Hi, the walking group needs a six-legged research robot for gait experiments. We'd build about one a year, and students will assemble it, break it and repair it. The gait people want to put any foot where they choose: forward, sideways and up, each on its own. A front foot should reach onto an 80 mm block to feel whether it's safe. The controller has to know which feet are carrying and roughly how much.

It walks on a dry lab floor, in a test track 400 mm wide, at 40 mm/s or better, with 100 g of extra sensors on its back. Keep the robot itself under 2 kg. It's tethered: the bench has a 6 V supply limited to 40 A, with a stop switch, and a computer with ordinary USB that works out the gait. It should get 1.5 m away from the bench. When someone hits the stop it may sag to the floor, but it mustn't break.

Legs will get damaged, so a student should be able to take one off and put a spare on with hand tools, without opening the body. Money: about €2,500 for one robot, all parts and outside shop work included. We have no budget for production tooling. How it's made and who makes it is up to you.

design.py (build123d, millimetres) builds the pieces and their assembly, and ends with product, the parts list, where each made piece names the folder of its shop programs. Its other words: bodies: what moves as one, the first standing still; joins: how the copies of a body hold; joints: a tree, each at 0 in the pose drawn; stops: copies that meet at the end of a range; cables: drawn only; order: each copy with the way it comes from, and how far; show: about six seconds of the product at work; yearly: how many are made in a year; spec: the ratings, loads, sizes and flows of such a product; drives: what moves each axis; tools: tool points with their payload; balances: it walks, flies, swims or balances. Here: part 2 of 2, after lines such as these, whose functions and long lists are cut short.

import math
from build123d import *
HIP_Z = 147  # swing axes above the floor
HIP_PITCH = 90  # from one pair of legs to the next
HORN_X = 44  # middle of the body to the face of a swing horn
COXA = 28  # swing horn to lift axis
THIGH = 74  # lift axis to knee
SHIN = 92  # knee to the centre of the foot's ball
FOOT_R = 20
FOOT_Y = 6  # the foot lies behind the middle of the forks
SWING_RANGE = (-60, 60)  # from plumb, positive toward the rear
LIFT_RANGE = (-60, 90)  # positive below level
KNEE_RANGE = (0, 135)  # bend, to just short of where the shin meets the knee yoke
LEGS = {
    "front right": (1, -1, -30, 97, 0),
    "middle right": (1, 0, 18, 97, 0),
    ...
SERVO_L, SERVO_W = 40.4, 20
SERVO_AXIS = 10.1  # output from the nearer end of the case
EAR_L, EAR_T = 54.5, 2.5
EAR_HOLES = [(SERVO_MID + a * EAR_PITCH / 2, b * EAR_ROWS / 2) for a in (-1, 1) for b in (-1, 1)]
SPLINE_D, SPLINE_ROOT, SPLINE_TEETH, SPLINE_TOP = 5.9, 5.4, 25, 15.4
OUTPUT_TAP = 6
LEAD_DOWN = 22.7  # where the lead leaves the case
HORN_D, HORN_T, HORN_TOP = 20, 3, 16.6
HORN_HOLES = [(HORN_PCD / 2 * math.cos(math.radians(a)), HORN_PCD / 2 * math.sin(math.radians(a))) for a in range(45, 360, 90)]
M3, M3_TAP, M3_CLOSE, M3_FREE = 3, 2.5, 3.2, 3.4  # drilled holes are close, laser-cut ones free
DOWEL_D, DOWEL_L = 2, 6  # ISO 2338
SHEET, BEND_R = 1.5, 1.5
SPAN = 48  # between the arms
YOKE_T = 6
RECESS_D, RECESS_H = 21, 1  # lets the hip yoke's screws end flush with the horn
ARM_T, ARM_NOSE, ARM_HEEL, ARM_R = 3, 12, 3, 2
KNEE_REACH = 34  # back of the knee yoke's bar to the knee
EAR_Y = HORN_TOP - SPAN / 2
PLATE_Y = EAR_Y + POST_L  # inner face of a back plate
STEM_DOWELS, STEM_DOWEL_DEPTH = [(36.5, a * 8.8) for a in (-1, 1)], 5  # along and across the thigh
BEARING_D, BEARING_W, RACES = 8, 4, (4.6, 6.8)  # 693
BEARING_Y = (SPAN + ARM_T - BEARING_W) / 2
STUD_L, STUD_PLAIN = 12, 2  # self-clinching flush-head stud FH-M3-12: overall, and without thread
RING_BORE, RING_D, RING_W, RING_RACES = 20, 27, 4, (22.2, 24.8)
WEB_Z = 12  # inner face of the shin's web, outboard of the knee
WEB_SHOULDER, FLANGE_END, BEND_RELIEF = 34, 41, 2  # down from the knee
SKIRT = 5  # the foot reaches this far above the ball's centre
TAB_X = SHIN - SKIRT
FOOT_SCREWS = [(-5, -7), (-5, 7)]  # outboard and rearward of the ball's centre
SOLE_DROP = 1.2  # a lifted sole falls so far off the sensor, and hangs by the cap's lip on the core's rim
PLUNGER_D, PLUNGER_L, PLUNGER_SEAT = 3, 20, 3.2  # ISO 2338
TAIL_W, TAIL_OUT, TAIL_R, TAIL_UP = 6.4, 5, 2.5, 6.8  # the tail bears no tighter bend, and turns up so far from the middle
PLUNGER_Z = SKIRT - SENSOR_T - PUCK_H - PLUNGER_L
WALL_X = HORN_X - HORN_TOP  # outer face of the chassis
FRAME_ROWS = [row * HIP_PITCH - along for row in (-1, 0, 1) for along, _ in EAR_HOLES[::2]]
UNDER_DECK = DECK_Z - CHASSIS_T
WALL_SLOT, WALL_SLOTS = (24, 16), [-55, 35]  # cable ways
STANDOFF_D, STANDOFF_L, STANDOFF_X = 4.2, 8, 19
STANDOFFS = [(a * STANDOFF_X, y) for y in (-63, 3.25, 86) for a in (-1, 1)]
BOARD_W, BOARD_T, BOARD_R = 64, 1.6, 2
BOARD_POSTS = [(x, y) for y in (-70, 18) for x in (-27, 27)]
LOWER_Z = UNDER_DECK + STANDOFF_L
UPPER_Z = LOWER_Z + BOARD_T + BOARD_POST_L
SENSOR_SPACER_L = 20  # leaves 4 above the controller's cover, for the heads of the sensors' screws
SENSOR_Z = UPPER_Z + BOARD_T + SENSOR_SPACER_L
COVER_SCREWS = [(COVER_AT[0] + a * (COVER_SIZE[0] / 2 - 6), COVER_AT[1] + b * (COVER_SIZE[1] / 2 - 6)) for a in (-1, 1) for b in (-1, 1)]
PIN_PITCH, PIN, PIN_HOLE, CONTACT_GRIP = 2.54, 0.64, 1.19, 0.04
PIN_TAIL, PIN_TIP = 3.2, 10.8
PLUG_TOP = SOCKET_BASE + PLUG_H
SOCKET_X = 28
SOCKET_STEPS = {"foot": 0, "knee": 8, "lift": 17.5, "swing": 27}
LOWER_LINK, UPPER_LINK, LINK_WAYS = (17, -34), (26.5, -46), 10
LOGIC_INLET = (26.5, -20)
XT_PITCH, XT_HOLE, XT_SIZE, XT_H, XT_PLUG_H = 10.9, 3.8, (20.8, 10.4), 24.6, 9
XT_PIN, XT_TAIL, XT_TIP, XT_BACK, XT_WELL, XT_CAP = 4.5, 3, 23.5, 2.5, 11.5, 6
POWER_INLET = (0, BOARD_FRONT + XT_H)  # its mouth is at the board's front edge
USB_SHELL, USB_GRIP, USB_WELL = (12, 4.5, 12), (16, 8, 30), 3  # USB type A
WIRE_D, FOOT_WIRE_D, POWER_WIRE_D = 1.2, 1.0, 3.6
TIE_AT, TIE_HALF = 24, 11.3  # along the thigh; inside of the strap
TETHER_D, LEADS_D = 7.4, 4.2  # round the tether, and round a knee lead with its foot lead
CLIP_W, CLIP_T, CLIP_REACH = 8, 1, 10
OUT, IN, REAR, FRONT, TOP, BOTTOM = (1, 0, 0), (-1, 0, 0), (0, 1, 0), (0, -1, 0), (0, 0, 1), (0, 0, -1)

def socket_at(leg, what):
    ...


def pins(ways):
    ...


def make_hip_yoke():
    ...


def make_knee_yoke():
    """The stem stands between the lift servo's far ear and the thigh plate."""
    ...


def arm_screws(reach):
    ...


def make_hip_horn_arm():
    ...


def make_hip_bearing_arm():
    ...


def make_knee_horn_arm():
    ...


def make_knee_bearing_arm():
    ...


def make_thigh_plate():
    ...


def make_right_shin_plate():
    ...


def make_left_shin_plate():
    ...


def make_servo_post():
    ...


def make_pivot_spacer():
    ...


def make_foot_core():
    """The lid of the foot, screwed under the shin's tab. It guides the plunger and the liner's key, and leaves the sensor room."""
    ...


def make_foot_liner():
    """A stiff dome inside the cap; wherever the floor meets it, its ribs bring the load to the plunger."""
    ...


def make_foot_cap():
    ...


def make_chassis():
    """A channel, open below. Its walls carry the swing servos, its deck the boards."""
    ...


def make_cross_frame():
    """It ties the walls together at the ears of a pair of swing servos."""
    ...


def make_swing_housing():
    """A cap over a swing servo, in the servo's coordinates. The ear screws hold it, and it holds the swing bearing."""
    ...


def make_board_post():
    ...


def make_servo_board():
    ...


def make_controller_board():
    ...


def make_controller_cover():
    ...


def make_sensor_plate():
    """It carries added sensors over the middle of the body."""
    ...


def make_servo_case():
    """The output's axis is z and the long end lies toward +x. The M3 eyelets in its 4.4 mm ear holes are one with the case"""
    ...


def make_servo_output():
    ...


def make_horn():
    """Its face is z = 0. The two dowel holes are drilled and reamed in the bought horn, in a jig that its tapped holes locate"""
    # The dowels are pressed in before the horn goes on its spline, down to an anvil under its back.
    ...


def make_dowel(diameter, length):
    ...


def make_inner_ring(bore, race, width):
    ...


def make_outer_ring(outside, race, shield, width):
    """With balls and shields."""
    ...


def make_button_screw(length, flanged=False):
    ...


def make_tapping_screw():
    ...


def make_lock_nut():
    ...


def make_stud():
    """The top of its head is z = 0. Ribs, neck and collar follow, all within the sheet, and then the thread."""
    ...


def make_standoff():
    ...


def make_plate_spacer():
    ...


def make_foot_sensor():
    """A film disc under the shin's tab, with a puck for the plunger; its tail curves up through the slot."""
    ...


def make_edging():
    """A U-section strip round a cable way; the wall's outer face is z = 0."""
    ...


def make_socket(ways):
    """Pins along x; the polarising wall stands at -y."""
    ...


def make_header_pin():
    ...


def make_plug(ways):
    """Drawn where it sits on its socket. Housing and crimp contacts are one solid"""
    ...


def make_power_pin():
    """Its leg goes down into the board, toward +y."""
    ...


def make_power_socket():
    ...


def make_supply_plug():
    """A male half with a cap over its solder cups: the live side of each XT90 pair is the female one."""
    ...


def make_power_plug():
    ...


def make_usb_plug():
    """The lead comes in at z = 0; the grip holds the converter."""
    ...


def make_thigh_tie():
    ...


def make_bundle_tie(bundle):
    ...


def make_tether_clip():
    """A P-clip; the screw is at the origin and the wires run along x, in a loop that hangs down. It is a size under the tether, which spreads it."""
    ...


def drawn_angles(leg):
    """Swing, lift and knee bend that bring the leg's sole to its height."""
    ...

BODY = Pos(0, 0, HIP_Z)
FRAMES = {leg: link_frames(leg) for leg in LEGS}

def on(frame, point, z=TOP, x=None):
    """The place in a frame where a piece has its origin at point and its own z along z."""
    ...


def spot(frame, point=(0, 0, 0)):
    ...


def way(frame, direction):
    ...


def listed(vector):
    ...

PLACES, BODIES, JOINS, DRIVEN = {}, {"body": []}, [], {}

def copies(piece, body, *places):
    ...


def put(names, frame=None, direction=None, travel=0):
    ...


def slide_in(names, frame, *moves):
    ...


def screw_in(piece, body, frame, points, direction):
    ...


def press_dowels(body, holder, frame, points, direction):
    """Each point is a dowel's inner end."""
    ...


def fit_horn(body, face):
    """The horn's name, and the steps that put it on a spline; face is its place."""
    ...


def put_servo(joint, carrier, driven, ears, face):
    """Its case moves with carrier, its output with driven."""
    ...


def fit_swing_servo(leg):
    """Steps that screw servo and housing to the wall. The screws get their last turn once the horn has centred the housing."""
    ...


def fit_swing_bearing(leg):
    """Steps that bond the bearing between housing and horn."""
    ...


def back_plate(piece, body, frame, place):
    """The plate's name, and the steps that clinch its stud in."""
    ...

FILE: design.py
def fit_link_servo(joint, name, fork, link, frame, posts, face):
    """Steps that stand a servo on a link's plate, and give it the horn arm at one end of its axis and the bearing at the other."""
    ears, ring = on(frame, (0, EAR_Y, 0), FRONT), on(frame, (0, BEARING_Y, 0), REAR)
    arm = on(face, (0, -SPAN / 2, 0), FRONT)
    return [
        put(copies("Servo post", link, *[on(frame, (x, EAR_Y, z), REAR) for x, z in posts]), frame, FRONT, 10),
        screw_in("Screw", link, frame, [(x, PLATE_Y + SHEET, z) for x, z in EAR_HOLES], REAR),
        put_servo(joint, link, fork, ears, arm),
        screw_in("Long screw", link, ears, [(*hole, EAR_T) for hole in EAR_HOLES], TOP),
        *fit_horn(fork, arm)[1],
        put(copies(f"{name} horn arm", fork, arm), arm, TOP, 8),
        screw_in("Horn screw", fork, arm, [(*hole, ARM_T) for hole in HORN_HOLES], TOP),
        put(copies("Pivot spacer", link, on(frame, (0, PLATE_Y + SHEET, 0), REAR)), frame, REAR, 13),
        put(copies("Bearing outer", fork, ring) + copies("Bearing inner", link, ring), frame, REAR, 12),
        put(copies("Lock nut", link, ring * Pos(0, 0, BEARING_W)), frame, REAR, 7),
    ]


def screw_arm(fork, frame, reach, side):
    """frame has its origin on the axis that the fork carries."""
    return screw_in("Arm screw", fork, frame, [(x, side * (SPAN / 2 + ARM_T), z) for x, z in arm_screws(reach)], (0, side, 0))


def fit_bearing_arm(name, fork, frame, reach):
    return [put(copies(f"{name} bearing arm", fork, on(frame, (0, SPAN / 2, 0), REAR)), frame, REAR, 6), screw_arm(fork, frame, reach, 1)]


def close_fork(fork, frame, reach, group):
    """A finished link comes in from the front: its bearing slides into the rear arm, and two screws hold its horn arm."""
    return [slide_in([f"@{group}"], frame, (0, -12, 0), (90, 0, 0)), screw_arm(fork, frame, reach, -1)]


def foot_place(leg):
    return on(FRAMES[leg][2], (SHIN, FOOT_Y, 0), IN, (0, 0, LEGS[leg][0]))


def drawn_drop(leg):
    """A sole that is in the air hangs on its lip."""
    return SOLE_DROP if LEGS[leg][4] else 0


def build_foot(leg):
    """The core goes into the open liner. Then the cap is stretched up over the dome, and its lip closes above the core's rim, with nothing in its way."""
    # The plunger's epoxy cures before the core goes on. The cap's adhesive is spread in its bowl, so that lip and key stay dry.
    foot, sole = foot_place(leg), foot_place(leg) * Pos(0, 0, -drawn_drop(leg))
    core, liner, cap = copies("Foot core", f"{leg} shin", foot), copies("Foot liner", f"{leg} sole", sole), copies("Foot cap", f"{leg} sole", sole)
    plunger = copies("Plunger", f"{leg} sole", sole * Pos(0, 0, PLUNGER_Z))
    JOINS.extend([[*plunger, *liner, "glue"], [*cap, *liner, "glue"]])
    return {"group": f"{leg} foot", "steps": [put(liner), put(plunger, foot, TOP, 22), put(core, foot, TOP, 16), put(cap, foot, BOTTOM, 25)]}


def build_shin(leg):
    (hip, thigh, shin), body, foot = FRAMES[leg], f"{leg} shin", foot_place(leg)
    plate, plate_steps = back_plate("Right shin plate" if LEGS[leg][0] > 0 else "Left shin plate", body, shin, shin)
    sensor = copies("Foot sensor", body, foot)
    JOINS.append([*sensor, plate, "glue"])
    return {"group": body, "steps": [
        *plate_steps,
        put(sensor, foot, BOTTOM, 10),
        build_foot(leg),
        put([f"@{leg} foot"], foot, BOTTOM, 10),
        screw_in("Tapping screw", body, foot, [(*hole, SKIRT + SHEET) for hole in FOOT_SCREWS], TOP),
        *fit_link_servo(f"{leg} knee", "Knee", f"{leg} thigh", body, shin, EAR_HOLES, thigh * Pos(THIGH, 0, 0)),
    ]}


def build_leg(leg):
    (hip, thigh, shin), body = FRAMES[leg], f"{leg} thigh"
    knee, yoke = thigh * Pos(THIGH, 0, 0), copies("Knee yoke", body, on(thigh, (THIGH - KNEE_REACH, 0, 0), OUT))
    dowels = press_dowels(body, *yoke, thigh, [(x, PLATE_Y + SHEET - DOWEL_L, z) for x, z in STEM_DOWELS], REAR)
    return {"group": f"{leg} leg", "steps": [
        *back_plate("Thigh plate", body, thigh, on(thigh, (0, PLATE_Y, 0), REAR))[1],
        {"group": f"{leg} knee yoke", "steps": [put(yoke), dowels]},
        slide_in([f"@{leg} knee yoke"], thigh, (0, -3, 0), (15, 0, 0)),
        *fit_link_servo(f"{leg} lift", "Hip", f"{leg} hip", body, thigh, EAR_HOLES[:2], hip * Pos(COXA, 0, 0)),
        *fit_bearing_arm("Knee", body, knee, KNEE_REACH),
        build_shin(leg),
        *close_fork(body, knee, KNEE_REACH, f"{leg} shin"),
    ]}


def build_chassis():
    chassis = copies("Chassis", "body", BODY)
    standoffs = copies("Standoff", "body", *[on(BODY, (*p, UNDER_DECK)) for p in STANDOFFS])
    JOINS.extend([standoff, *chassis, "press"] for standoff in standoffs)  # clinched
    steps = [put(chassis), put(standoffs, BODY, BOTTOM, 45)]
    for side in (1, -1):
        edgings = copies("Edging", "body", *[on(BODY, (side * WALL_X, y, 0), (side, 0, 0)) for y in WALL_SLOTS])
        JOINS.extend([edging, *chassis, "snap"] for edging in edgings)
        steps.append(put(edgings, BODY, (side, 0, 0), 8))
    steps.append(put(copies("Cross frame", "body", *[on(BODY, (0, y, 0), FRONT) for y in FRAME_ROWS]), BODY, BOTTOM, 35))
    return steps + [step for leg in LEGS for step in fit_swing_servo(leg)]


def hang_leg(leg):
    hip, body = FRAMES[leg][0], f"{leg} hip"
    yoke, lift = on(hip, (0, 0, 0), OUT), hip * Pos(COXA, 0, 0)
    return [
        *fit_swing_bearing(leg),
        {"group": f"{leg} hip fork", "steps": [put(copies("Hip yoke", body, yoke)), *fit_bearing_arm("Hip", body, lift, COXA)]},
        put([f"@{leg} hip fork"], hip, OUT, 15),
        screw_in("Screw", body, yoke, [(*hole, YOKE_T - RECESS_H) for hole in HORN_HOLES], TOP),
        build_leg(leg),
        *close_fork(body, lift, COXA, f"{leg} leg"),
    ]


def hang_legs():
    """Rear legs first, so that the driver has nothing in front of it."""
    steps = {leg: hang_leg(leg) for leg in LEGS}
    return [step for leg in sorted(LEGS, key=lambda leg: -LEGS[leg][1]) for step in steps[leg]]


def socket_place(point, board_z):
    """A socket along the board's edge, its wall toward the middle."""
    return on(BODY, (*point, board_z + BOARD_T), TOP, FRONT if point[0] > 0 else REAR)


PIN_ROWS = {"Servo": pins(3), "Foot": pins(2), "Link": pins(LINK_WAYS), "Logic": pins(4), "Power": [-XT_PITCH / 2, XT_PITCH / 2]}


def connectors(board, kinds):
    """The step that solders sockets into a board, and those that push their plugs on."""
    sockets, plugs = [], {}
    for kind, place in kinds:
        socket, plug = copies(f"{kind} socket", "body", place), copies(f"{kind} plug", "body", place)
        contacts = copies(f"{kind} pin", "body", *[place * Pos(x, 0, 0) for x in PIN_ROWS[kind]])
        JOINS.extend([pin, *board, "solder"] for pin in contacts)
        JOINS.extend([*plug, pin, "press"] for pin in contacts)  # spring contacts grip the pins, and let go by hand
        sockets += socket + contacts
        plugs.setdefault(FRONT if kind == "Power" else TOP, []).extend(plug)
    return put(sockets, BODY, TOP, 8), [put(names, BODY, direction, 13) for direction, names in plugs.items()]


POWER_PLACE = on(BODY, (*POWER_INLET, LOWER_Z + BOARD_T + XT_SIZE[1] / 2), FRONT, IN)


def stack_boards():
    lower, upper = copies("Servo board", "body", on(BODY, (0, 0, LOWER_Z))), copies("Controller board", "body", on(BODY, (0, 0, UPPER_Z)))
    leads = [("Foot" if what == "foot" else "Servo", socket_place(socket_at(leg, what), LOWER_Z)) for leg in LEGS for what in SOCKET_STEPS]
    lower_sockets, lower_plugs = connectors(lower, [*leads, ("Link", socket_place(LOWER_LINK, LOWER_Z)), ("Power", POWER_PLACE)])
    upper_sockets, upper_plugs = connectors(upper, [("Link", socket_place(UPPER_LINK, UPPER_Z)), ("Logic", socket_place(LOGIC_INLET, UPPER_Z))])
    deck = UPPER_Z + BOARD_T
    return [
        {"group": "lower board", "steps": [
            put(lower), lower_sockets,
            put(copies("Board post", "body", *[on(BODY, (*p, LOWER_Z + BOARD_T)) for p in BOARD_POSTS]), BODY, TOP, 20),
            screw_in("Screw", "body", BODY, [(*p, LOWER_Z) for p in BOARD_POSTS], BOTTOM)]},
        put(["@lower board"], BODY, TOP, 40),
        screw_in("Screw", "body", BODY, [(*p, LOWER_Z + BOARD_T) for p in STANDOFFS], TOP),
        *lower_plugs,
        {"group": "upper board", "steps": [
            put(upper), upper_sockets,
            put(copies("Controller cover", "body", on(BODY, (0, 0, deck))), BODY, TOP, 20),
            screw_in("Tapping screw", "body", BODY, [(*p, UPPER_Z) for p in COVER_SCREWS], BOTTOM)]},
        put(["@upper board"], BODY, TOP, 20),
        screw_in("Screw", "body", BODY, [(*BOARD_POSTS[1], deck)], TOP),
        put(copies("Tether clip", "body", on(BODY, (*BOARD_POSTS[0], deck))), BODY, TOP, 20),
        screw_in("Long screw", "body", BODY, [(*BOARD_POSTS[0], deck + 2 * CLIP_T)], TOP),
        *upper_plugs,
        put(copies("Plate spacer", "body", *[on(BODY, (*p, deck)) for p in BOARD_POSTS[2:]]), BODY, TOP, 20),
        put(copies("Sensor plate", "body", on(BODY, (0, 0, SENSOR_Z))), BODY, TOP, 20),
        put(copies("Plate screw", "body", *[on(BODY, (*p, SENSOR_Z + BOARD_T)) for p in BOARD_POSTS[2:]]), BODY, TOP, 31),
    ]


def tie_thighs():
    ties = []
    for leg, (side, *_) in LEGS.items():
        ties += copies("Thigh tie", f"{leg} thigh", on(FRAMES[leg][1], (TIE_AT, 0, 0), (side, 0, 0)))
        JOINS.append([ties[-1], DRIVEN[f"{leg} lift"][0], "tie"])
    return {"put": ties, "in_place": "tied"}


# ======== Wiring
LEAD_Y = EAR_Y + LEAD_DOWN
RUN_Y, RUN_Z = -9, SERVO_W / 2 + 0.65  # the run along the top of the thigh
SERVO_WIRES = ("black rubber", "#c0392b rubber", "white rubber")  # ground, 6 V, pulse
FOOT_WIRES = ("black rubber", "#8a3a2a rubber")
CLIP_AT = (BOARD_POSTS[0][0], BOARD_POSTS[0][1] - CLIP_REACH, UPPER_Z + BOARD_T + CLIP_T - TETHER_D / 2)

# The slack over each hip, from the socket outward: points in the body, for the right side where a leg has none of its own.
# Each lead is about 20 mm longer than its taut path at the worst ends of swing and lift
ARCHES = {-1: [(47, -56, 65), (62, -63, 69), (73, -74, 48)], 0: [(48, -10, 66), (66, -12, 67), (81, -12, 36)], 1: [(50, 62, 66), (66, 68, 62), (76, 76, 36)]}
LIFT_ARCHES = {-1: [(45, -42, 68), (59, -45, 74), (66, -54, 52)], 0: [(43, 0, 69), (56, 2, 75), (60, 4, 52)], 1: [(45, 78, 68), (58, 84, 77), (66, 86, 54)]}
HIGH_LOOPS = {
    ("rear right", "knee"): [(20, 62, 59), (2, 68, 68), (-9, 70, 72), (-13, 70, 79), (-7, 70, 84), (16, 70, 78), (46, 70, 64), (74, 76, 40)],
    ("rear right", "foot"): [(20, 56, 61), (4, 64, 69), (-6, 67, 71), (-11, 67, 77), (-5, 67, 82.5), (16, 70, 76.5), (46, 70, 62.5), (74, 73, 38)],
    ("rear left", "knee"): [(-48, 56, 48), (-72, 58, 28), (-90, 58, 38), (-102, 60, 47), (-110, 62, 43), (-106, 64, 34), (-84, 70, 25), (-78, 76, 20)],
    ("rear left", "lift"): [(-21, 65, 58), (-24, 64, 76), (-39, 64, 73), (-52, 76, 44)],
    ("rear left", "foot"): [(-22, 54, 60), (-26, 58, 73), (-44, 60, 84), (-65, 60, 93), (-80, 60, 82), (-87, 62, 45), (-84, 72, 22)],
}
POWER_RUN = [((6, -99, 32), (1, -1, 0), 10), ((21, -105, 32), OUT, 9), ((32, -104.5, 36.5), (1, 0.06, 1), 7.6),  # point, heading, pitch of the pair
             ((36.5, -103.8, 47), (0, 0.08, 1), 6.2), ((32, -102.5, 57.5), (-1, 0.2, 1), 4.9),
             ((20, -99.5, 62), (-1, 0.3, 0), 0), ((5, -92.5, 62.5), (-1, 0.6, 0.07), 0), ((-9, -84, 64), (-1, 0.55, 0.12), 0)]
# The tether leaves in front of the plane in which the front left leg lifts, and above its swing.
POWER_TAIL = [(-44, -83, 61), (-56, -99, 48), (-75, -116, 43), (-90, -125, 38), (-118, -142, 12), (-156, -158, -12), (-189, -170, -29), (-228, -183, -66),
              (-272, -194, -102)]
LOGIC_TAIL = [(-42, -82, 68), (-52, -93, 65), (-76, -115, 48), (-90.8, -125, 39.3), (-118, -138, 19), (-157, -151, -1), (-188, -162, -17), (-228, -167, -56),
              (-272, -182, -96)]
# The tether is 2 m long, and what is spare lies coiled on the floor
COIL_AT, COIL_TURNS, COIL_PITCH, POWER_COIL_R, LOGIC_COIL_R = (-322, -146), 5.25, 4, 51, 45
BENCH_POWER = on(Location(), (COIL_AT[0] - POWER_COIL_R - 12, COIL_AT[1] + 90, XT_SIZE[1] / 2), REAR, OUT)
BENCH_LOGIC = on(Location(), (COIL_AT[0] - LOGIC_COIL_R + 5, COIL_AT[1] + 90, USB_GRIP[1] / 2), FRONT, OUT)


def at(body, frame, point, heading=None, across=REAR, pitch=0):
    """A station of a lead: its wires pass point side by side, along across."""
    return body, spot(frame, point), heading and way(frame, heading).normalized(), way(frame, across), pitch


def free(points, side=1, across=REAR):
    return [at("body", BODY, (side * x, y, z), across=across) for x, y, z in points]


def wires(colours, d, stations):
    """One cable for each wire of a lead. Where a station gives no heading, the lead runs smoothly between its neighbours."""
    points, cables, last = [s[1] for s in stations], [{"d": d, "finish": colour, "through": []} for colour in colours], stations[0][3]
    for k, (body, point, heading, across, pitch) in enumerate(stations):
        heading = heading or ((point - points[k - 1]).normalized() + (points[k + 1] - point).normalized()).normalized()
        across = (across - heading * across.dot(heading)).normalized()
        last = across if across.dot(last) >= 0 else -across
        for n, cable in enumerate(cables):
            cable["through"].append([body, listed(point + last * (pitch or d + 0.05) * (n - (len(colours) - 1) / 2)), listed(heading)])
    return cables


def out_of_plug(place, way_out=1):
    """From the contacts of a KK plug to just above it; with way_out = -1 the lead comes in."""
    return [at("body", place, (0, 0, z), (0, 0, way_out), OUT, PIN_PITCH) for z in (PIN_TIP, PLUG_TOP + 1)][::way_out]


def from_socket(leg, what):
    """From a leg's plug out over the edge of the board, and through the slack above the hip, in tidy arches"""
    side, row = LEGS[leg][:2]
    x, y = socket_at(leg, what)
    start = out_of_plug(socket_place((x, y), LOWER_Z))
    if (leg, what) in HIGH_LOOPS:
        return start + free(HIGH_LOOPS[leg, what])
    start += [at("body", BODY, (side * (SOCKET_X + 7), y, LOWER_Z + 26), (side, 0, 0.5 * (what != "swing")))]
    beside = [(x, y - 3.3, z + 1.5) for x, y, z in ARCHES[row]]
    return start + free({"swing": [], "lift": LIFT_ARCHES[row], "knee": ARCHES[row], "foot": beside}[what], side)


def into_servo(body, frame):
    """Between the two near posts and into the case."""
    return [at(body, frame, (x, LEAD_Y, 0), OUT, TOP) for x in (-17, 1.4 - SERVO_AXIS)]


def along_thigh(leg, y, slack=0):
    """Under the tie, over the knee yoke and up into a loop that holds all the slack for the knee's range"""
    side, body, thigh = LEGS[leg][0], f"{leg} thigh", FRAMES[leg][1]
    run = [at(body, thigh, (x, y, side * z), OUT) for x, z in ((TIE_AT - 6, RUN_Z), (TIE_AT + 3, RUN_Z))]
    return run + [at(body, thigh, (x, y + back, side * z)) for x, back, z in ((40, 0, 14.5), (53, 2, 27 + slack / 2), (66, 10, 38 + slack))]


def swing_lead(leg):
    side, row = LEGS[leg][:2]
    hip, inner, y = row * HIP_PITCH, WALL_X - LEAD_DOWN, socket_at(leg, "swing")[1]
    if row < 1:  # down the chassis wall and in through its slot
        slot = WALL_SLOTS[row + 1]
        route = free([(42, (3 * y + slot) / 4, 41), (39, slot, 14), (WALL_X, slot, 0)], side) + free([(13, slot - 3, 0)], side, TOP)
    else:  # round the open rear end
        route = free([(43, y + 13, 44), (28, hip + 24, 24), (12, hip + 31, 6)], side, OUT)
    case = [at("body", BODY, (side * inner, hip + y, 0), FRONT, TOP) for y in (19, SERVO_AXIS - 1.4)]
    return wires(SERVO_WIRES, WIRE_D, from_socket(leg, "swing") + route + case)


def lift_lead(leg):
    side, (hip, thigh, _) = LEGS[leg][0], FRAMES[leg]
    over_yoke = at(f"{leg} hip", hip, (YOKE_T + 2, 10, side * 25))
    return wires(SERVO_WIRES, WIRE_D, [*from_socket(leg, "lift"), over_yoke, *into_servo(f"{leg} thigh", thigh)])


def knee_lead(leg):
    return wires(SERVO_WIRES, WIRE_D, from_socket(leg, "knee") + along_thigh(leg, RUN_Y) + into_servo(f"{leg} shin", FRAMES[leg][2]))


def foot_lead(leg):
    """It follows the knee lead, then runs between the knee servo and the web, and down the web's front edge to the sensor's tail."""
    # A strip of tape holds it to the web, so that the solder tabs take no pull; the tape is left off
    side, body, shin = LEGS[leg][0], f"{leg} shin", FRAMES[leg][2]
    gap, tail = side * (WEB_Z - 1), side * TAIL_UP
    down = [at(body, shin, (x, y, gap), heading) for x, y, heading in ((-14, 4, OUT), (WEB_SHOULDER + 8, -7, OUT), (TAB_X - 26, -7, OUT))]
    end = at(body, shin, (TAB_X - TAIL_OUT, FOOT_Y, tail), OUT, REAR, PIN_PITCH)
    return wires(FOOT_WIRES, FOOT_WIRE_D, [*from_socket(leg, "foot"), *along_thigh(leg, RUN_Y - 3.3, 3), *down, end])


def board_link():
    (x0, y0), (x1, y1), edge = LOWER_LINK, UPPER_LINK, BOARD_W / 2
    loop = [(x0 + 7, y0, UPPER_Z - 11), (edge + 6, (y0 + y1) / 2, UPPER_Z - 1), (edge + 7, y1, UPPER_Z + 15)]
    crest = at("body", BODY, (edge + 0.5, y1, UPPER_Z + 25), IN, pitch=1.9)
    colours = (["white rubber"] * 3 + ["#d98a9a rubber"]) * 3
    return wires(colours[:LINK_WAYS], FOOT_WIRE_D, out_of_plug(socket_place(LOWER_LINK, LOWER_Z)) + free(loop) + [crest] + out_of_plug(socket_place(UPPER_LINK, UPPER_Z), -1))


def through_clip(rise):
    x, y, z = CLIP_AT
    return [at("body", BODY, (x + along, y, z + rise), IN) for along in (CLIP_W / 2, -CLIP_W / 2)]


def coil(radius, lowest):
    """Quarter turns, clockwise from the front, each lower than the last."""
    quarters = round(4 * COIL_TURNS)
    frames = [Pos(*COIL_AT, lowest + COIL_PITCH * (quarters - k) / 4) * Rot(0, 0, -90 * k) for k in range(quarters + 1)]
    return [at("body", frame, (0, -radius, 0), IN) for frame in frames]


def power_tether():
    start = [at("body", POWER_PLACE, (0, 0, z), TOP, OUT, XT_PITCH) for z in (XT_TIP, XT_H + XT_PLUG_H)]
    start += [at("body", BODY, point, heading, pitch=pitch) for point, heading, pitch in POWER_RUN]
    end = [at("body", BENCH_POWER, (0, 0, z), TOP, OUT, XT_PITCH) for z in (-XT_CAP - 2, 0)]
    return wires(SERVO_WIRES[:2], POWER_WIRE_D, start + through_clip(-0.5) + free(POWER_TAIL) + coil(POWER_COIL_R, POWER_WIRE_D / 2) + end)


def logic_tether():
    over_cover = [(19, -27, UPPER_Z + 25), (6, -55, UPPER_Z + 23), (-11, -77, UPPER_Z + 7)]
    stations = out_of_plug(socket_place(LOGIC_INLET, UPPER_Z)) + free(over_cover, across=(-1, 1, 0)) + through_clip(1.9) + free(LOGIC_TAIL)
    stations += coil(LOGIC_COIL_R, POWER_WIRE_D + 2) + [at("body", BENCH_LOGIC, (0, 0, z), BOTTOM, OUT) for z in (1, -USB_WELL)]
    return wires(("black rubber", "#c0392b rubber", "#5a3a2e rubber", "#c0392b rubber"), FOOT_WIRE_D, stations)


def tie_bundles():
    loop = HIGH_LOOPS["rear right", "knee"]
    ties = [station[:2] for station in POWER_RUN[-3:]] + [(run[k], Vector(run[k + 1]) - run[k - 1]) for run, k in ((POWER_TAIL, 3), (loop, 5), (loop, 6))]
    places = [on(BODY, point, tuple(heading), Vector(heading).cross(Vector(TOP))) for point, heading in ties]
    return {"put": copies("Tether tie", "body", *places[:-2]) + copies("Bundle tie", "body", *places[-2:]), "in_place": "tied"}


CABLES = [cable for leg in LEGS for lead in (swing_lead, lift_lead, knee_lead, foot_lead) for cable in lead(leg)] + board_link() + power_tether() + logic_tether()
ORDER = [*build_chassis(), *hang_legs(), *stack_boards(), tie_thighs(), tie_bundles(),
         put(copies("Supply plug", "body", BENCH_POWER) + copies("USB plug", "body", BENCH_LOGIC), BODY, TOP, 20)]

if __name__ == "__main__":
    def each(name, piece):
        return [place * piece for place in PLACES[name]]

    assembly = Compound(children=[
        *each("Chassis", make_chassis()),  # Chassis
        *each("Cross frame", make_cross_frame()),  # Cross frame
        *each("Swing housing", make_swing_housing()),  # Swing housing
        *each("Hip yoke", make_hip_yoke()),  # Hip yoke
        *each("Hip horn arm", make_hip_horn_arm()),  # Hip horn arm
        *each("Hip bearing arm", make_hip_bearing_arm()),  # Hip bearing arm
        *each("Thigh plate", make_thigh_plate()),  # Thigh plate
        *each("Knee yoke", make_knee_yoke()),  # Knee yoke
        *each("Knee horn arm", make_knee_horn_arm()),  # Knee horn arm
        *each("Knee bearing arm", make_knee_bearing_arm()),  # Knee bearing arm
        *each("Right shin plate", make_right_shin_plate()),  # Right shin plate
        *each("Left shin plate", make_left_shin_plate()),  # Left shin plate
        *each("Servo post", make_servo_post()),  # Servo post
        *each("Pivot spacer", make_pivot_spacer()),  # Pivot spacer
        *each("Foot core", make_foot_core()),  # Foot core
        *each("Foot liner", make_foot_liner()),  # Foot liner
        *each("Foot cap", make_foot_cap()),  # Foot cap
        *each("Servo board", make_servo_board()),  # Servo board
        *each("Board post", make_board_post()),  # Board post
        *each("Controller board", make_controller_board()),  # Controller board
        *each("Controller cover", make_controller_cover()),  # Controller cover
        *each("Sensor plate", make_sensor_plate()),  # Sensor plate
        *each("Servo case", make_servo_case()),  # Servo case
        *each("Servo output", make_servo_output()),  # Servo output
        *each("Horn", make_horn()),  # Horn
        *each("Dowel", make_dowel(DOWEL_D, DOWEL_L)),  # Dowel
        *each("Plunger", make_dowel(PLUNGER_D, PLUNGER_L)),  # Plunger
        *each("Bearing inner", make_inner_ring(M3, RACES[0], BEARING_W)),  # Bearing inner
        *each("Bearing outer", make_outer_ring(BEARING_D, *RACES, BEARING_W)),  # Bearing outer
        *each("Swing bearing inner", make_inner_ring(RING_BORE, RING_RACES[0], RING_W)),  # Swing bearing inner
        *each("Swing bearing outer", make_outer_ring(RING_D, *RING_RACES, RING_W)),  # Swing bearing outer
        *each("Pivot stud", make_stud()),  # Pivot stud
        *each("Lock nut", make_lock_nut()),  # Lock nut
        *each("Standoff", make_standoff()),  # Standoff
        *each("Plate spacer", make_plate_spacer()),  # Plate spacer
        *each("Centre screw", make_button_screw(6)),  # Centre screw
        *each("Horn screw", make_button_screw(6, flanged=True)),  # Horn screw
        *each("Arm screw", make_button_screw(8, flanged=True)),  # Arm screw
        *each("Screw", make_button_screw(8)),  # Screw
        *each("Long screw", make_button_screw(10)),  # Long screw
        *each("Housing screw", make_button_screw(12)),  # Housing screw
        *each("Plate screw", make_button_screw(30)),  # Plate screw
        *each("Tapping screw", make_tapping_screw()),  # Tapping screw
        *each("Foot sensor", make_foot_sensor()),  # Foot sensor
        *each("Servo socket", make_socket(3)),  # Servo socket
        *each("Servo pin", make_header_pin()),  # Servo pin
        *each("Servo plug", make_plug(3)),  # Servo plug
        *each("Foot socket", make_socket(2)),  # Foot socket
        *each("Foot pin", make_header_pin()),  # Foot pin
        *each("Foot plug", make_plug(2)),  # Foot plug
        *each("Link socket", make_socket(LINK_WAYS)),  # Link socket
        *each("Link pin", make_header_pin()),  # Link pin
        *each("Link plug", make_plug(LINK_WAYS)),  # Link plug
        *each("Logic socket", make_socket(4)),  # Logic socket
        *each("Logic pin", make_header_pin()),  # Logic pin
        *each("Logic plug", make_plug(4)),  # Logic plug
        *each("Power socket", make_power_socket()),  # Power socket
        *each("Power pin", make_power_pin()),  # Power pin
        *each("Power plug", make_power_plug()),  # Power plug
        *each("Supply plug", make_supply_plug()),  # Supply plug
        *each("USB plug", make_usb_plug()),  # USB plug
        *each("Edging", make_edging()),  # Edging
        *each("Tether clip", make_tether_clip()),  # Tether clip
        *each("Thigh tie", make_thigh_tie()),  # Thigh tie
        *each("Tether tie", make_bundle_tie(TETHER_D)),  # Tether tie
        *each("Bundle tie", make_bundle_tie(LEADS_D)),  # Bundle tie
    ])


AXES = {"swing": SWING_RANGE, "lift": LIFT_RANGE, "knee": KNEE_RANGE}
STALL, SPEED = 1.0, 350  # N m and degrees a second, at 6 V
STANCE_X, STANCE_FAN, STRIDE, STEP_HEIGHT = 110, 45, 44, 32  # this near the body, a tripod's middle leg stays within its steady torque
TRIPODS = (("front right", "middle left", "rear right"), ("front left", "middle right", "rear left"))


def joint_range(leg, k):
    return [round(end - drawn_angles(leg)[k], 1) for end in list(AXES.values())[k]]


def leg_joints(leg):
    side, row = LEGS[leg][:2]
    links, pitch = ["body", f"{leg} hip", f"{leg} thigh", f"{leg} shin"], listed(way(FRAMES[leg][0], (0, side, 0)))
    joints = [{"name": f"{leg} {axis}", "type": "hinge", "on": links[k], "moves": links[k + 1], "at": listed(spot(FRAMES[leg][k])),
               "axis": pitch if k else OUT, "range": joint_range(leg, k)} for k, axis in enumerate(AXES)]
    # Neighbours share their room. A middle leg has its whole swing once they have swung away, an end leg once the middle one is lifted.
    if row:
        middle = next(other for other in LEGS if LEGS[other][:2] == (side, 0))
        joints[0]["after"] = {f"{middle} lift": joint_range(middle, 1)[0]}
    else:
        joints[0]["after"] = {f"{other} swing": joint_range(other, 0)[r > 0] for other, (s, r, *_) in LEGS.items() if s == side and r}
    return joints


def sole_range(leg):
    return [-drawn_drop(leg), SOLE_DROP - drawn_drop(leg)]


def sole_slide(leg):
    """It has no drive: the floor pushes the sole up onto its sensor, and its weight lets it down once the leg has lifted."""
    return {"name": f"{leg} sole", "type": "slide", "on": f"{leg} shin", "moves": f"{leg} sole", "at": listed(spot(foot_place(leg))),
            "axis": listed(way(foot_place(leg), BOTTOM)), "range": sole_range(leg), "holds_by": "load", "after": {f"{leg} lift": -10}}


def sole_stops(leg):
    n, pairs = list(LEGS).index(leg) + 1, (("Plunger", "Foot sensor"), ("Foot cap", "Foot core"))
    return [{"joint": f"{leg} sole", "at": end, "between": [f"{piece}-{n}" for piece in pair]} for end, pair in zip(sole_range(leg), pairs)]

def reach(leg, back, high, out=STANCE_X):
    """Joint values that bring a foot so far behind its stance and above the floor."""
    y, down, x = LEGS[leg][1] * STANCE_FAN + back, HIP_Z - FOOT_R - high, out - HORN_X - COXA
    depth = math.sqrt(y**2 + down**2 - FOOT_Y**2)
    swing = math.atan2(y, down) - math.atan2(FOOT_Y, depth)
    bend = math.acos((x**2 + depth**2 - THIGH**2 - SHIN**2) / (2 * THIGH * SHIN))
    lift = math.atan2(depth, x) - math.atan2(SHIN * math.sin(bend), THIGH + SHIN * math.cos(bend))
    angles = {f"{leg} {axis}": round(math.degrees(angle) - drawn, 1) for axis, angle, drawn in zip(AXES, (swing, lift, bend), drawn_angles(leg))}
    return {**angles, f"{leg} sole": sole_range(leg)[high > 0]}


def move(seconds, *feet):
    return {"move": {joint: value for legs, *target in feet for leg in legs for joint, value in reach(leg, *target).items()}, "seconds": seconds}


def tripod_gait():
    """The legs gather into the walking stance and take four steps; then a front leg feels for a high step."""
    first, second = TRIPODS
    half = STRIDE / 2
    show = [move(0.35, (first, 0, STEP_HEIGHT)), move(0.3, (first, half, 0)), move(0.35, (second, 0, STEP_HEIGHT)), move(0.3, (second, -half, 0))]
    for swinging, standing in 2 * [(first, second), (second, first)]:
        show += [move(0.4, (swinging, 0, STEP_HEIGHT), (standing, 0, 0)), move(0.4, (swinging, -half, 0), (standing, half, 0))]
    return [*show, move(0.9, (first[:1], 15, 100, 185)), move(0.8, (first[:1], -half, 0))]


def made(folder, material, finish, **more):
    return {"folder": folder, "material": material, "finish": finish, **more}


def bought(name, material, finish, grams, **more):
    return {"bought": name, "material": material, "finish": finish, "grams": grams, **more}


def connector(kind, ways, colour):
    header = f"KK 254 {ways}-way pin header, polarised, 4 A"
    return {f"{kind} socket": bought(header, "PA6", "white plastic", round(0.07 * ways, 2)),
            f"{kind} pin": bought(header, "brass", "brass", 0.05),
            f"{kind} plug": bought(f"KK 254 {ways}-way crimp plug, polarised, 4 A", "PA6", colour, round(0.12 * ways, 2))}


def m3_hole(x, y, top, bottom):
    return {"male": False, "d": M3, "pitch": 0.5, "from": [x, y, top], "to": [x, y, bottom]}


def flanged_screw(length, finish, grams):
    thread = {**m3_hole(0, 0, 0, -length), "male": True}
    return bought(f"flanged button head socket screw M3 x {length}, ISO 7380-2", "steel", finish, grams, threads=[thread])


SERVO = "standard hobby servo with ear eyelets, metal gears, two ball bearings, 180 deg, 1 N m, 6 V 2 A"
BEARING, SWING_BEARING = "ball bearing 693ZZ 3 x 8 x 4", "thin section ball bearing 6704ZZ 20 x 27 x 4, 0.7 kN static"
XT90, SHORT_TIE = "XT90PW male board connector, right angle, 40 A", "cable tie 2.5 x 100, nylon, 80 N"
ALUMINIUM, ACETAL = "aluminium 5052-H32", "acetal (POM)"
BOARD_COLOUR, MATT_SILVER = "#d08a32 plastic", "#e8e8ee anodised"

product = {
    "name": "Research hexapod",
    "yearly": 1,
    "pieces": {
        "Chassis": made("chassis", ALUMINIUM, "black anodised"),
        "Cross frame": made("cross_frame", "PA6", "#b4b4a4 plastic"),
        "Swing housing": made("swing_housing", "PA12", "black plastic"),
        "Hip yoke": made("hip_yoke", ACETAL, "white plastic"),
        "Hip horn arm": made("hip_horn_arm", "PC", "clear"),
        "Hip bearing arm": made("hip_bearing_arm", "PC", "clear"),
        "Thigh plate": made("thigh_plate", ALUMINIUM, MATT_SILVER, set=True),
        "Knee yoke": made("knee_yoke", ACETAL, "white plastic"),
        "Knee horn arm": made("knee_horn_arm", "PC", "clear"),
        "Knee bearing arm": made("knee_bearing_arm", "PC", "clear"),
        "Right shin plate": made("right_shin_plate", ALUMINIUM, MATT_SILVER, set=True),
        "Left shin plate": made("left_shin_plate", ALUMINIUM, MATT_SILVER, set=True),
        "Servo post": made("servo_post", ACETAL, "white plastic"),
        "Pivot spacer": made("pivot_spacer", "brass C360", "brass"),
        "Foot core": made("foot_core", "PA12", "black plastic"),
        "Foot liner": made("foot_liner", "PA12", "black plastic"),
        "Foot cap": made("foot_cap", "TPU", "#1f5cb0 rubber", flexible=True),
        "Servo board": made("servo_board", "FR4", BOARD_COLOUR),
        "Board post": made("board_post", ACETAL, "white plastic"),
        "Controller board": made("controller_board", "FR4", BOARD_COLOUR),
        "Controller cover": made("controller_cover", "PA12", "black plastic"),
        "Sensor plate": made("sensor_plate", "FR4", BOARD_COLOUR),
        # A 50 g servo; its lead is cut to length and given a keyed plug
        "Servo case": bought(SERVO, "PA6-GF30", "black plastic", 48.8),
        "Servo output": bought(SERVO, "brass", "brass", 1.2, threads=[m3_hole(0, 0, SPLINE_TOP, SPLINE_TOP - OUTPUT_TAP)]),
        "Horn": bought("round servo horn 20 mm, 25 teeth, 4 x M3", "aluminium", "black anodised", 2.4, threads=[m3_hole(*hole, 0, -HORN_T) for hole in HORN_HOLES]),
        "Dowel": {"bought": f"ISO2338 {DOWEL_D}x{DOWEL_L}"},
        "Plunger": {"bought": f"ISO2338 {PLUNGER_D}x{PLUNGER_L}"},
        "Bearing inner": bought(BEARING, "steel", "steel", 0.2),
        "Bearing outer": bought(BEARING, "steel", "steel", 0.55),
        "Swing bearing inner": bought(SWING_BEARING, "steel", "steel", 2.2),
        "Swing bearing outer": bought(SWING_BEARING, "steel", "steel", 3.7),
        "Pivot stud": bought(f"self-clinching flush-head stud FH-M3-{STUD_L}, steel, zinc plated", "steel", "zinc steel", 0.67,
                             threads=[{**m3_hole(0, 0, STUD_PLAIN, STUD_L), "male": True}]),
        "Lock nut": {"bought": "ISO10511 M3"},  # tightened to 0.5 N m
        "Standoff": {"bought": f"STANDOFF M3x{STANDOFF_L}"},
        "Plate spacer": bought(f"plain nylon spacer for M3, 6 mm across, {SENSOR_SPACER_L} long", "PA6", "white plastic", 0.46),
        # Dowels and grooves carry the torque, so the screws only clamp: 0.15 N m on or in plastic (250 N, 8.5 MPa under a flanged head).
        # The centre screws take 0.6 N m and lock by their dry patch; a dab of solvent-free lacquer on its tip, behind the horn, secures each screw in a horn.
        # No anaerobic locker or retaining compound goes anywhere on the robot: it cracks the polycarbonate arms.
        "Centre screw": {"bought": "ISO7380 M3x6 with polyamide locking patch, DIN 267-28", "finish": "zinc steel"},
        "Horn screw": flanged_screw(6, "blackened steel", 0.55),
        "Arm screw": flanged_screw(8, "zinc steel", 0.64),
        "Screw": {"bought": "ISO7380 M3x8", "finish": "zinc steel"},
        "Long screw": {"bought": "ISO7380 M3x10", "finish": "zinc steel"},
        "Housing screw": {"bought": "ISO7380 M3x12", "finish": "zinc steel"},
        "Plate screw": {"bought": "ISO7380 M3x30", "finish": "zinc steel"},
        "Tapping screw": {"bought": "TAPPING 2.9x9.5"},
        "Foot sensor": bought("force-sensing resistor 7.6 mm with actuator puck, self-adhesive, 0.2 to 20 N", "PET", "dark grey plastic", 0.1, flexible=True),
        **connector("Servo", 3, "black plastic"),
        **connector("Foot", 2, "white plastic"),
        **connector("Link", LINK_WAYS, "white plastic"),
        **connector("Logic", 4, "white plastic"),
        "Power socket": bought(XT90, "PA6", "black plastic", 3),
        "Power pin": bought(XT90, "brass", "brass", 2.8),
        "Power plug": bought("XT90 female cable plug, 40 A", "PA6", "black plastic", 6.5),
        "Supply plug": bought("XT90 male cable plug with cap, 40 A", "PA6", "black plastic", 8),
        "USB plug": bought("USB type A plug with RS-485 converter, supplies 5 V 0.5 A", "PA6", "black plastic", 5),
        "Edging": bought("nylon grommet strip for 1.2 mm sheet, cut to length", "PA6", "black plastic", 0.25, flexible=True),
        "Tether clip": bought("nylon P-clip 7 mm, 8 wide, M3", "PA6", "#c8b890 plastic", 0.3, flexible=True),
        "Thigh tie": bought("cable tie 2.5 x 160, nylon, 80 N", "PA6", "black plastic", 0.4, flexible=True),
        "Tether tie": bought(SHORT_TIE, "PA6", "white plastic", 0.15, flexible=True),
        "Bundle tie": bought(SHORT_TIE, "PA6", "white plastic", 0.15, flexible=True),
    },
    "bodies": BODIES,
    "joins": JOINS,
    "joints": [joint for leg in LEGS for joint in (*leg_joints(leg), sole_slide(leg))],
    "stops": [stop for leg in LEGS for stop in sole_stops(leg)],
    "drives": [{"joint": joint, "by": unit, "rated": round(STALL / 3, 2), "peak": STALL, "speed": SPEED, "brake": False} for joint, unit in DRIVEN.items()],
    "balances": True,  # it walks on three feet at a time, and stands only under power
    # Rails, both from the bench through the 2 m tether, whose plugs lie at its far end:
    #   6 V, limited to 40 A, for 36 A with all eighteen at stall: floating bench supply > latching stop switch > XT90 > two 4 mm2 wires > XT90 > servo board.
    #     There each side has a 25 A blade fuse and a plane for its 18 A, and each servo a resettable fuse that holds 2 A and trips at 3.5 A.
    #     With all at stall the tether drops 0.6 V, and the servos keep 5.2 V. A regulator makes 4 V, 20 mA for the pulse generators and the feet; it needs 4.2 V.
    #     Supply and stop switch stand on the bench and are left out. The switch cuts all eighteen drives, and the body sinks.
    #   5 V, 0.5 A: the computer's USB port > converter plug > four-wire lead, which also carries the RS-485 pair > 500 mA fuse > controller board. It stays on at a stop.
    # Motors: each servo has its own bridge and potentiometer, and takes 2 A at stall through a three-wire lead of 0.2 mm2 and a 4 A plug.
    #   U1 (PCA9685) pulses the nine right servos, U2 the nine left; the controller sets them by I2C, and enables them, through the ten-wire link.
    # Sensors: each foot's resistor has a two-wire lead to a 10k divider on the servo board; the link takes the six voltages to the controller's ADC.
    # There are no brakes and no fans.
    "cables": CABLES,
    "order": ORDER,
    "show": tripod_gait(),
    # The sensor plate carries the payload. The feet hold nothing of their own: what they bear of the body stands under "loads".
    "tools": [{"on": "Sensor plate-1", "at": [0, 0, HIP_Z + SENSOR_Z + BOARD_T], "payload_kg": 0.1},
              *[{"on": f"Foot cap-{k + 1}", "at": listed(spot(foot_place(leg), (0, 0, -FOOT_R - drawn_drop(leg)))), "payload_kg": 0} for k, leg in enumerate(LEGS)]],
    "spec": {
        "grams": 1600 + 24,
        "volts": 6,
        "loads": [{"on": "Foot cap-2", "newtons": 9.6, "way": TOP},  # in a tripod the middle foot bears half of weight and payload
                  *[{"joint": f"middle right {axis}", "newton_metres": STALL} for axis in AXES]],
    },
}
